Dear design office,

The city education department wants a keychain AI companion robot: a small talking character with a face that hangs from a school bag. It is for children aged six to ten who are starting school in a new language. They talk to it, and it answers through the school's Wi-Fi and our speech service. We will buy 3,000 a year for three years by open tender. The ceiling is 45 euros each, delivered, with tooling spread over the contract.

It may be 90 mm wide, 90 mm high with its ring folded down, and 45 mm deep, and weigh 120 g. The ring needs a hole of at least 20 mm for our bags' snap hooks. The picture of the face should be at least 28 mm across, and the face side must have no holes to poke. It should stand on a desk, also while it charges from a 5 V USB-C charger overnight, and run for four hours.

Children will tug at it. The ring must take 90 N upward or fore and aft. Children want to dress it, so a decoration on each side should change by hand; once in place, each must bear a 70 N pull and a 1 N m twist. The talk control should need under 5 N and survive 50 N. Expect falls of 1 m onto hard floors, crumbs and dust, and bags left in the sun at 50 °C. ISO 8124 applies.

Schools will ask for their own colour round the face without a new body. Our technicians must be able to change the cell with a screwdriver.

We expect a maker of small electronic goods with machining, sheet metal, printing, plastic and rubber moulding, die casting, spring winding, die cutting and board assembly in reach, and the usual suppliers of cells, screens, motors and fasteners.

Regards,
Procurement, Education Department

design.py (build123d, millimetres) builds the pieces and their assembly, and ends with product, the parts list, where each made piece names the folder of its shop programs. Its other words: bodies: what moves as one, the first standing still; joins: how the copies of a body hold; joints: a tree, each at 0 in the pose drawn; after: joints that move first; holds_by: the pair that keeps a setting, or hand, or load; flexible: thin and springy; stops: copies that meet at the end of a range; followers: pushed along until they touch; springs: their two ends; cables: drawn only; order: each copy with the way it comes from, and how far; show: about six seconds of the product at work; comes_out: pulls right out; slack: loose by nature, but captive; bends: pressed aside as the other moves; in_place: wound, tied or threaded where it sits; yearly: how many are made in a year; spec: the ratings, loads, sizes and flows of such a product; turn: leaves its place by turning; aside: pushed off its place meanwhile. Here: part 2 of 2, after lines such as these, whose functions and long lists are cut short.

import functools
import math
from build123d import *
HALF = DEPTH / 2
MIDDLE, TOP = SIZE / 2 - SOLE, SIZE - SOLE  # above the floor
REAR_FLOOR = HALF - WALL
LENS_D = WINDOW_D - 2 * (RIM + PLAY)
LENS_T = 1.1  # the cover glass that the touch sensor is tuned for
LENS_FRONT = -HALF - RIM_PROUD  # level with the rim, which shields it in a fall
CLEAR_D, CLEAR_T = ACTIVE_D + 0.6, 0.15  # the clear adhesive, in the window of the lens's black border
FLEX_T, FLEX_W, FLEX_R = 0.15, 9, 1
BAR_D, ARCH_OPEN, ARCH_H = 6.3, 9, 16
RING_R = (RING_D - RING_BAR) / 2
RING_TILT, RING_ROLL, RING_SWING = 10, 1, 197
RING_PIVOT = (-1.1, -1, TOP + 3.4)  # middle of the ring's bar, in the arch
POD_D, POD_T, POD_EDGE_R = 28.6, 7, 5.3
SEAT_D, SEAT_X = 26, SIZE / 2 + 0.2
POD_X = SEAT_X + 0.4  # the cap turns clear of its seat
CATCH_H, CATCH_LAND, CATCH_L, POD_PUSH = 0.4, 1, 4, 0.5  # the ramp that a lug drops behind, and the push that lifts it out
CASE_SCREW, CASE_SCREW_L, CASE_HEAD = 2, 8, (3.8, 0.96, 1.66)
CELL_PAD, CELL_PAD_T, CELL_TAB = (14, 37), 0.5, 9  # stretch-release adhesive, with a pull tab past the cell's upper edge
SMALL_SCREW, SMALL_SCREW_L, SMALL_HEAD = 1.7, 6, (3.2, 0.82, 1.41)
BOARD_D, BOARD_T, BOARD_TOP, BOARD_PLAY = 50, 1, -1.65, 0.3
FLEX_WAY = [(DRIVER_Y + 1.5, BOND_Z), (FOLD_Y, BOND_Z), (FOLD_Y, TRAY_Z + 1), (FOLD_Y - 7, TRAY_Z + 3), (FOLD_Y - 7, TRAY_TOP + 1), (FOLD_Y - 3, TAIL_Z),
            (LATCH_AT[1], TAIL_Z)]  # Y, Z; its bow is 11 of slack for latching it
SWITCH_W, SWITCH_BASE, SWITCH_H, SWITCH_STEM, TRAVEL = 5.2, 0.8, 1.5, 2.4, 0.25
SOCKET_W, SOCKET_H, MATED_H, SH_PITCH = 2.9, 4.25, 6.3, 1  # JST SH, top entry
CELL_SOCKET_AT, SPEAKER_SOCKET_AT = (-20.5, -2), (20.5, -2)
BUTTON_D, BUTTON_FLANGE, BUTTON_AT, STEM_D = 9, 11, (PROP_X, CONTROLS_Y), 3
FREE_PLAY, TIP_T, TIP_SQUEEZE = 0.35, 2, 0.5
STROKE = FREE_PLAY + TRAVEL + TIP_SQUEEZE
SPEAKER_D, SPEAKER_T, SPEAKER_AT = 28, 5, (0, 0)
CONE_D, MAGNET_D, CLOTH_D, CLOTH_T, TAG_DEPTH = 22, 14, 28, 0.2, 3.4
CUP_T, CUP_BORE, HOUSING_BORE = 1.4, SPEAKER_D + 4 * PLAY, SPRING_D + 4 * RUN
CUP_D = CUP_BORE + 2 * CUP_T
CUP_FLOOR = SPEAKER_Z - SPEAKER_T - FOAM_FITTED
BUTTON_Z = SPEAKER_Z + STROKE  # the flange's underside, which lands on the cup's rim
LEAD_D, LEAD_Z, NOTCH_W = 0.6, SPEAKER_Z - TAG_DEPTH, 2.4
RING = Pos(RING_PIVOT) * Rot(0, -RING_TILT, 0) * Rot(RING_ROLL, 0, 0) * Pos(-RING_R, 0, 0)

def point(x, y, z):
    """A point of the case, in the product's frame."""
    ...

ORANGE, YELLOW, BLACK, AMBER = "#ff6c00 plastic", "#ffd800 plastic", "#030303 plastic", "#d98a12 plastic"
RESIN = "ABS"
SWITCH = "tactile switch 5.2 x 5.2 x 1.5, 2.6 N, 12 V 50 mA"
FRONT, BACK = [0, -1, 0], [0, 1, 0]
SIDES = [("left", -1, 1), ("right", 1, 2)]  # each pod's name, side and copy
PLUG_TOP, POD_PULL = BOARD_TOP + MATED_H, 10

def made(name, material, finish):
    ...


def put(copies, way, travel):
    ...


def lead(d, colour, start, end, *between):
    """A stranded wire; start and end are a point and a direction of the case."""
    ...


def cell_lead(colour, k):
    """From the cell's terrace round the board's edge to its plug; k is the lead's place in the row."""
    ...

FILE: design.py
def speaker_lead(colour, k):
    """From the speaker's tags through the seal in the cup's notch, with a loop of slack for plugging, to the board under the cup."""
    x, y = SPEAKER_SOCKET_AT[0], SPEAKER_SOCKET_AT[1] + k * SH_PITCH
    row = SPEAKER_AT[1] + k * SH_PITCH
    return lead(LEAD_D, colour, ((CONE_D / 2, row, LEAD_Z), (1, 0, 0)), ((x, y, PLUG_TOP), (0, 0, -1)),
                (CUP_BORE / 2, row, LEAD_Z), (CUP_D / 2 + 1, row, LEAD_Z), (22.5, row + 0.6, LEAD_Z + k), (26, 4.4, 11.2 + k), (24.2, 8.4, 9.6 + k),
                (x + 0.3, 6, 8.4 + k), (x, y + 2.4 - k / 3, 7.9 + 0.7 * k))


def bayonet_in(name, side):
    """A pod's way, from its place outward: the push, as a slight swing on a long arm; the quarter turn, as a fine screw; then straight out."""
    arm, rise = 500, 0.05
    return {"put": [f"@{name} pod"], "turn": {"at": [side * SEAT_X, 0, MIDDLE + arm], "axis": [0, side, 0], "angle": math.degrees(POD_PUSH / arm)},
            "lead": 4 * rise, "at": [side * SEAT_X, 0, MIDDLE], "path": [[side * rise, 0, 0], [side * POD_PULL, 0, 0]]}


def pod_moves(part, value, seconds):
    return {"move": {f"{name} bayonet.{part}": value for name, _, _ in SIDES}, "seconds": seconds}


product = {
    "name": "Keychain AI companion robot",
    "yearly": 3000,
    "pieces": {
        **made("Front shell", RESIN, ORANGE), **made("Rear shell", RESIN, ORANGE), **made("Faceplate", RESIN, ORANGE),
        **made("Arch", RESIN, ORANGE), **made("Pod cap", RESIN, ORANGE), **made("Pod plug", RESIN, ORANGE),
        **made("Ring", "PC", YELLOW),
        **made("Button", RESIN, ORANGE), **made("Bezel", "ABS", BLACK), **made("Carrier", "ABS", BLACK), **made("Speaker cup", "ABS", BLACK),
        **made("Mic boot", "silicone", "grey rubber"), **made("Main board", "FR4", "green"), **made("Button spring", "stainless steel 304", "stainless steel"),
        **made("Face tape", "PET", "white plastic"), **made("Lens tape", "PET", BLACK), **made("Label", "PET", "light grey plastic"),
        **made("Speaker cloth", "fabric", "black fabric"),
        **made("Magnet pad", "foam", "dark grey foam"),
        **made("Speaker gasket", "foam", "dark grey foam"), **made("Pod washer", "foam", "orange foam"),
        # Lens, clear adhesive, touch layer, display and flex are sold as one laminated module; they are drawn and put together as its layers
        "Lens": {"bought": f"toughened, lightly smoked cover glass {LENS_D:.1f} x {LENS_T}, with a black border", "material": "glass", "finish": "#020202 smoked glass", "grams": 3.9},
        "Clear adhesive": {"bought": f"optically clear adhesive film {CLEAR_D:.0f} x {CLEAR_T}", "material": "acrylic", "finish": "#0a0a0a smoked glass", "grams": 0.13},
        "Touch layer": {"bought": "capacitive touch sensor glass 35.6", "material": "glass", "finish": "#030303 glass", "grams": 1.7},
        "Display": {"bought": "round IPS LCD display 1.28 inch 240 x 240 with LED backlight, 3.3 V 0.1 W", "finish": "#16161a plastic", "grams": 3.5},
        "Display flex": {"bought": "polyimide flex tail, 15 ways at 0.3, stiffened to 0.2 at its end", "finish": AMBER, "flexible": True, "grams": 0.1},
        "Cell": {"bought": "lithium polymer cell 803040, 3.7 V 1000 mAh, with protection circuit and 10k thermistor", "finish": "#1f4fc4 plastic", "grams": 20},
        "Cell pad": {"bought": f"stretch-release adhesive strip {CELL_PAD[0]} x {CELL_PAD[1]} x {CELL_PAD_T}, with a pull tab", "finish": "white plastic", "grams": 0.26},
        "Speaker": {"bought": "speaker 28 x 5, 8 ohm 1.5 W", "finish": "zinc steel", "grams": 6},
        "Lead seal": {"bought": "hot-melt adhesive resin", "finish": "ivory plastic", "grams": 0.02},
        "Radio module": {"bought": "ESP32-S3-WROOM-1-N16R8 module, 3.3 V 0.5 W", "finish": "nickel", "grams": 2.5},
        "Microphone": {"bought": "MEMS microphone MP45DT02, top port, 3.3 V", "finish": "brass", "grams": 0.05},
        "Mic mesh": {"bought": "acoustic vent, polyester mesh on an adhesive ring", "material": "fabric", "finish": "black fabric", "grams": 0.01},
        "USB socket": {"bought": "upright USB-C receptacle, 16 pins, 15 high, 5 V 3 A", "finish": "stainless steel", "grams": 1.3},
        "Latch connector": {"bought": "FPC connector FH26-15S-0.3SHW", "finish": "ivory plastic", "grams": 0.05},
        "Cell socket": {"bought": "JST SH socket BM03B-SRSS-TB, 1 A", "finish": "ivory plastic", "grams": 0.1},
        "Cell plug": {"bought": "JST SH plug SHR-03V-S-B, 1 A", "finish": "white plastic", "grams": 0.05},
        "Speaker socket": {"bought": "JST SH socket BM02B-SRSS-TB, 1 A", "finish": "ivory plastic", "grams": 0.1},
        "Speaker plug": {"bought": "JST SH plug SHR-02V-S-B, 1 A", "finish": "white plastic", "grams": 0.05},
        "Switch base": {"bought": SWITCH, "finish": "stainless steel", "grams": 0.06},
        "Switch stem": {"bought": SWITCH, "finish": "brass", "grams": 0.02},
        "Button tip": {"bought": f"FOOT {STEM_D}x{TIP_T}"},  # silicone, 60 Shore A
        "Case screw": {"bought": f"TAPPING {CASE_SCREW}x{CASE_SCREW_L}"},
        "Small screw": {"bought": f"TAPPING {SMALL_SCREW}x{SMALL_SCREW_L}"},
    },
    "bodies": {
        "body": ["Front shell-1"],
        "ring": ["Ring-1"],
        "left pod": ["Pod cap-1", "Pod plug-1", "Pod washer-1"],
        "right pod": ["Pod cap-2", "Pod plug-2", "Pod washer-2"],
        "button": ["Button-1", "Button tip-1"],
        "switch": ["Switch stem-1"],
    },
    "joins": [
        *[[a, b, "glue"] for a, b in [
            ("Face tape-1", "Front shell-1"), ("Faceplate-1", "Face tape-1"), ("Lens tape-1", "Bezel-1"), ("Lens-1", "Lens tape-1"),
            ("Clear adhesive-1", "Lens-1"), ("Touch layer-1", "Clear adhesive-1"), ("Display-1", "Touch layer-1"), ("Cell pad-1", "Carrier-1"),
            ("Cell-1", "Cell pad-1"), ("Speaker gasket-1", "Rear shell-1"), ("Speaker cloth-1", "Speaker gasket-1"), ("Magnet pad-1", "Speaker-1"),
            ("Magnet pad-1", "Speaker cup-1"), ("Label-1", "Rear shell-1"), ("Button tip-1", "Button-1"),
            *[(f"Mic mesh-{n}", f"Microphone-{n}") for n in (1, 2)], *[(f"Pod washer-{n}", f"Pod plug-{n}") for n in (1, 2)]]],
        ["Display flex-1", "Display-1", "glue"],  # bonded by conductive film; the connector's latch grips its other end
        ["Lead seal-1", "Speaker cup-1", "glue"],
        *[[f"Pod cap-{n}", f"Pod plug-{n}", "glue"] for n in (1, 2)],
        *[[part, "Main board-1", "solder"] for part in ("Radio module-1", "USB socket-1", "Latch connector-1", "Cell socket-1", "Speaker socket-1",
                                                        "Switch base-1", "Microphone-1", "Microphone-2")],
        ["Arch-1", "Front shell-1", "press"],  # the pockets' crush ribs
        ["Arch-1", "Rear shell-1", "press"],
        ["Cell plug-1", "Cell socket-1", "press"],
        ["Speaker plug-1", "Speaker socket-1", "press"],
    ],
    "joints": [
        # The ring is a loose link that also slides and twists in the arch; the hinge is its swing from shoulder to shoulder
        {"name": "ring swing", "type": "hinge", "on": "body", "moves": "ring", "at": list(RING_PIVOT), "axis": BACK, "range": [0, RING_SWING], "slack": True},
        # A pod's washer, squeezed by a fifth, keeps its lugs behind the catches with 19 N. It is pushed in with 30 N, turned a quarter, and only then pulls out
        *[{"name": f"{name} bayonet", "type": "turn-slide", "on": "body", "moves": f"{name} pod", "at": [side * SEAT_X, 0, MIDDLE], "axis": [side, 0, 0],
           "range": {"turn": [0, 90], "slide": [-POD_PUSH, POD_PULL]}, "after": {f"{name} bayonet.slide": -POD_PUSH, f"{name} bayonet.turn": 90}, "comes_out": True,
           "holds_by": [f"Pod plug-{n}", "Front shell-1"]} for name, side, n in SIDES],
        {"name": "button push", "type": "slide", "on": "body", "moves": "button", "at": point(*BUTTON_AT, REAR_FLOOR), "axis": FRONT, "range": [0, STROKE]},
        {"name": "switch click", "type": "slide", "on": "body", "moves": "switch", "at": point(*BUTTON_AT, BOARD_TOP + SWITCH_BASE), "axis": FRONT,
         "range": [0, TRAVEL], "holds_by": ["Switch stem-1", "Switch base-1"]},
    ],
    "followers": [{"joint": "switch click", "between": ["Switch stem-1", "Button tip-1"], "toward": -1}],
    "bends": [[f"Pod washer-{n}", shell] for n in (1, 2) for shell in ("Front shell-1", "Rear shell-1")],
    "springs": [{"copy": "Button spring-1", "from": ["body", point(*BUTTON_AT, CUP_FLOOR)], "to": ["button", point(*BUTTON_AT, BUTTON_Z)]}],
    "stops": [
        *[{"joint": f"{name} bayonet.turn", "at": angle, "between": [f"Pod plug-{n}", "Rear shell-1"]} for name, _, n in SIDES for angle in (0, 90)],
        {"joint": "button push", "at": 0, "between": ["Button-1", "Rear shell-1"]},
        {"joint": "button push", "at": STROKE, "between": ["Button-1", "Speaker cup-1"]},
        {"joint": "switch click", "at": TRAVEL, "between": ["Switch stem-1", "Switch base-1"]},
    ],
    # Rails: VBUS, 5 V 0.9 A from the USB-C socket through a resettable fuse, feeds the 300 mA charger and, while it is there, VSYS.
    # VBAT, 3.7 V 1 A from the protected cell by the red and black leads and a second fuse, feeds VSYS; the yellow lead is the cell's thermistor.
    # VSYS feeds the 0.8 W amplifier, which drives the speaker by its two leads, and the 3.3 V 0.6 A regulator.
    # 3V3 feeds the radio module, the codec, both microphones and, by the flex, display, backlight and touch layer.
    # The button turns the regulator on and the radio module holds it on, until a long press or a low cell.
    "cables": [
        cell_lead("red", -1), cell_lead("yellow", 0), cell_lead("black", 1), speaker_lead("red", 0.5), speaker_lead("black", -0.5),
        {"d": FLEX_T, "finish": AMBER, "through": [["body", point(0, y, z)] for y, z in FLEX_WAY]},  # the display's flex again, as a conductor
    ],
    "order": [
        {"group": "screen", "steps": [
            {"put": ["Lens-1"]}, put("Lens tape-1, Clear adhesive-1", BACK, 5), put("Touch layer-1", BACK, 5), put("Display-1", BACK, 5), put("Display flex-1", [0, 0, -1], 15)]},
        {"group": "window", "steps": [{"put": ["Bezel-1"]}, put("@screen", FRONT, 25)]},
        {"group": "tray", "steps": [{"put": ["Carrier-1"]}, put("Cell pad-1", BACK, 25), put("Cell-1", BACK, 25)]},
        {"group": "board", "steps": [
            {"put": ["Main board-1"]},
            put("Radio module-1, USB socket-1, Latch connector-1, Cell socket-1, Speaker socket-1, Microphone-1, Microphone-2", BACK, 8),
            put("Switch base-1, Switch stem-1", BACK, 8), put("Mic mesh-1, Mic mesh-2", BACK, 8), put("Mic boot-1, Mic boot-2", BACK, 8)]},
        {"group": "speaker", "steps": [
            {"put": ["Speaker cup-1"]}, put("Magnet pad-1", BACK, 12), put("Speaker-1", BACK, 12), {"put": ["Lead seal-1"], "in_place": "poured"}]},
        {"group": "push button", "steps": [{"put": ["Button-1"]}, put("Button tip-1", FRONT, 5)]},
        {"group": "hanger", "steps": [{"put": ["Arch-1"]}, {"put": ["Ring-1"], "path": [[2.1, 1, 0], [0, 0, -16]]}]},
        {"group": "rear", "steps": [{"put": ["Rear shell-1"]}, put("Speaker cloth-1", FRONT, 25), put("Speaker gasket-1", FRONT, 25)]},
        *[{"group": f"{name} pod", "steps": [{"put": [f"Pod cap-{n}"]}, put(f"Pod plug-{n}", [-side, 0, 0], 5), put(f"Pod washer-{n}", [-side, 0, 0], 8)]}
          for name, side, n in SIDES],
        {"group": "front", "steps": [
            {"put": ["Front shell-1"]}, put("Face tape-1", FRONT, 5), put("Faceplate-1", FRONT, 5), put("@window", BACK, 25), put("@tray", BACK, 20),
            put("@board", BACK, 15), put("Small screw-1", BACK, 20),  # the flex's tail stands up through the open notch, and is latched now
            put("@speaker", BACK, 20), put("Small screw-2, Small screw-3", BACK, 25), put("Speaker plug-1, Cell plug-1", BACK, 15)]},
        # The arch, with its ring lifted, is pressed into the front shell's pockets, which then hold it; the move is given from the arch's side
        {"put": ["@hanger"]},
        {**put("@front", FRONT, 30), "aside": {"Ring-1": [0, 0, 2.5]}},
        put("Button spring-1", BACK, 15), put("@push button", BACK, 20),
        {**put("@rear", BACK, 30), "aside": {"Ring-1": [0, 0, 2.5]}},
        put("Case screw-1, Case screw-2, Case screw-3, Case screw-4", BACK, 35),
        put("Label-1", BACK, 5),
        *[bayonet_in(name, side) for name, side, _ in SIDES],
    ],
    "show": [
        {"move": {"ring swing": 90 + RING_TILT}, "seconds": 1},
        {"move": {"button push": STROKE}, "seconds": 0.4},
        {"move": {"button push": 0}, "light": True, "seconds": 0.4},
        {"light": True, "seconds": 1.2},
        pod_moves("slide", -POD_PUSH, 0.2), pod_moves("turn", 90, 0.5), pod_moves("slide", POD_PULL, 0.6),
        pod_moves("slide", -POD_PUSH, 0.6), pod_moves("turn", 0, 0.5), pod_moves("slide", 0, 0.2),
        {"move": {"ring swing": 0}, "seconds": 1},
    ],
    "spec": {
        "size": [2 * (POD_X + POD_T), HALF - LENS_FRONT, TOP + ARCH_H],
        "grams": 105,
        "volts": 3.7, "watts": 0.9, "run_hours": 4,
        "loads": [  # a snag on the ring, upward and fore and aft, a pull and a twist on a pod, and a thumb on the button
            {"on": "Arch-1", "newtons": 90, "way": [0, 0, 1], "at": [0, 0, TOP + ARCH_H - BAR_D]},
            {"on": "Ring-1", "newtons": 90, "way": list((RING * Pos(-RING_R, 0, 0)).position - RING.position), "at": list((RING * Pos(-RING_R, 0, 0)).position)},
            {"on": "Arch-1", "newtons": 90, "way": BACK, "at": [0, -BAR_D / 2, TOP + ARCH_H - BAR_D / 2]},
            {"on": "Pod cap-2", "newtons": 70, "way": [1, 0, 0], "at": [POD_X + POD_T, 0, MIDDLE]},
            {"joint": "right bayonet.turn", "newton_metres": 1},
            {"joint": "button push", "newtons": 50},
        ],
    },
}
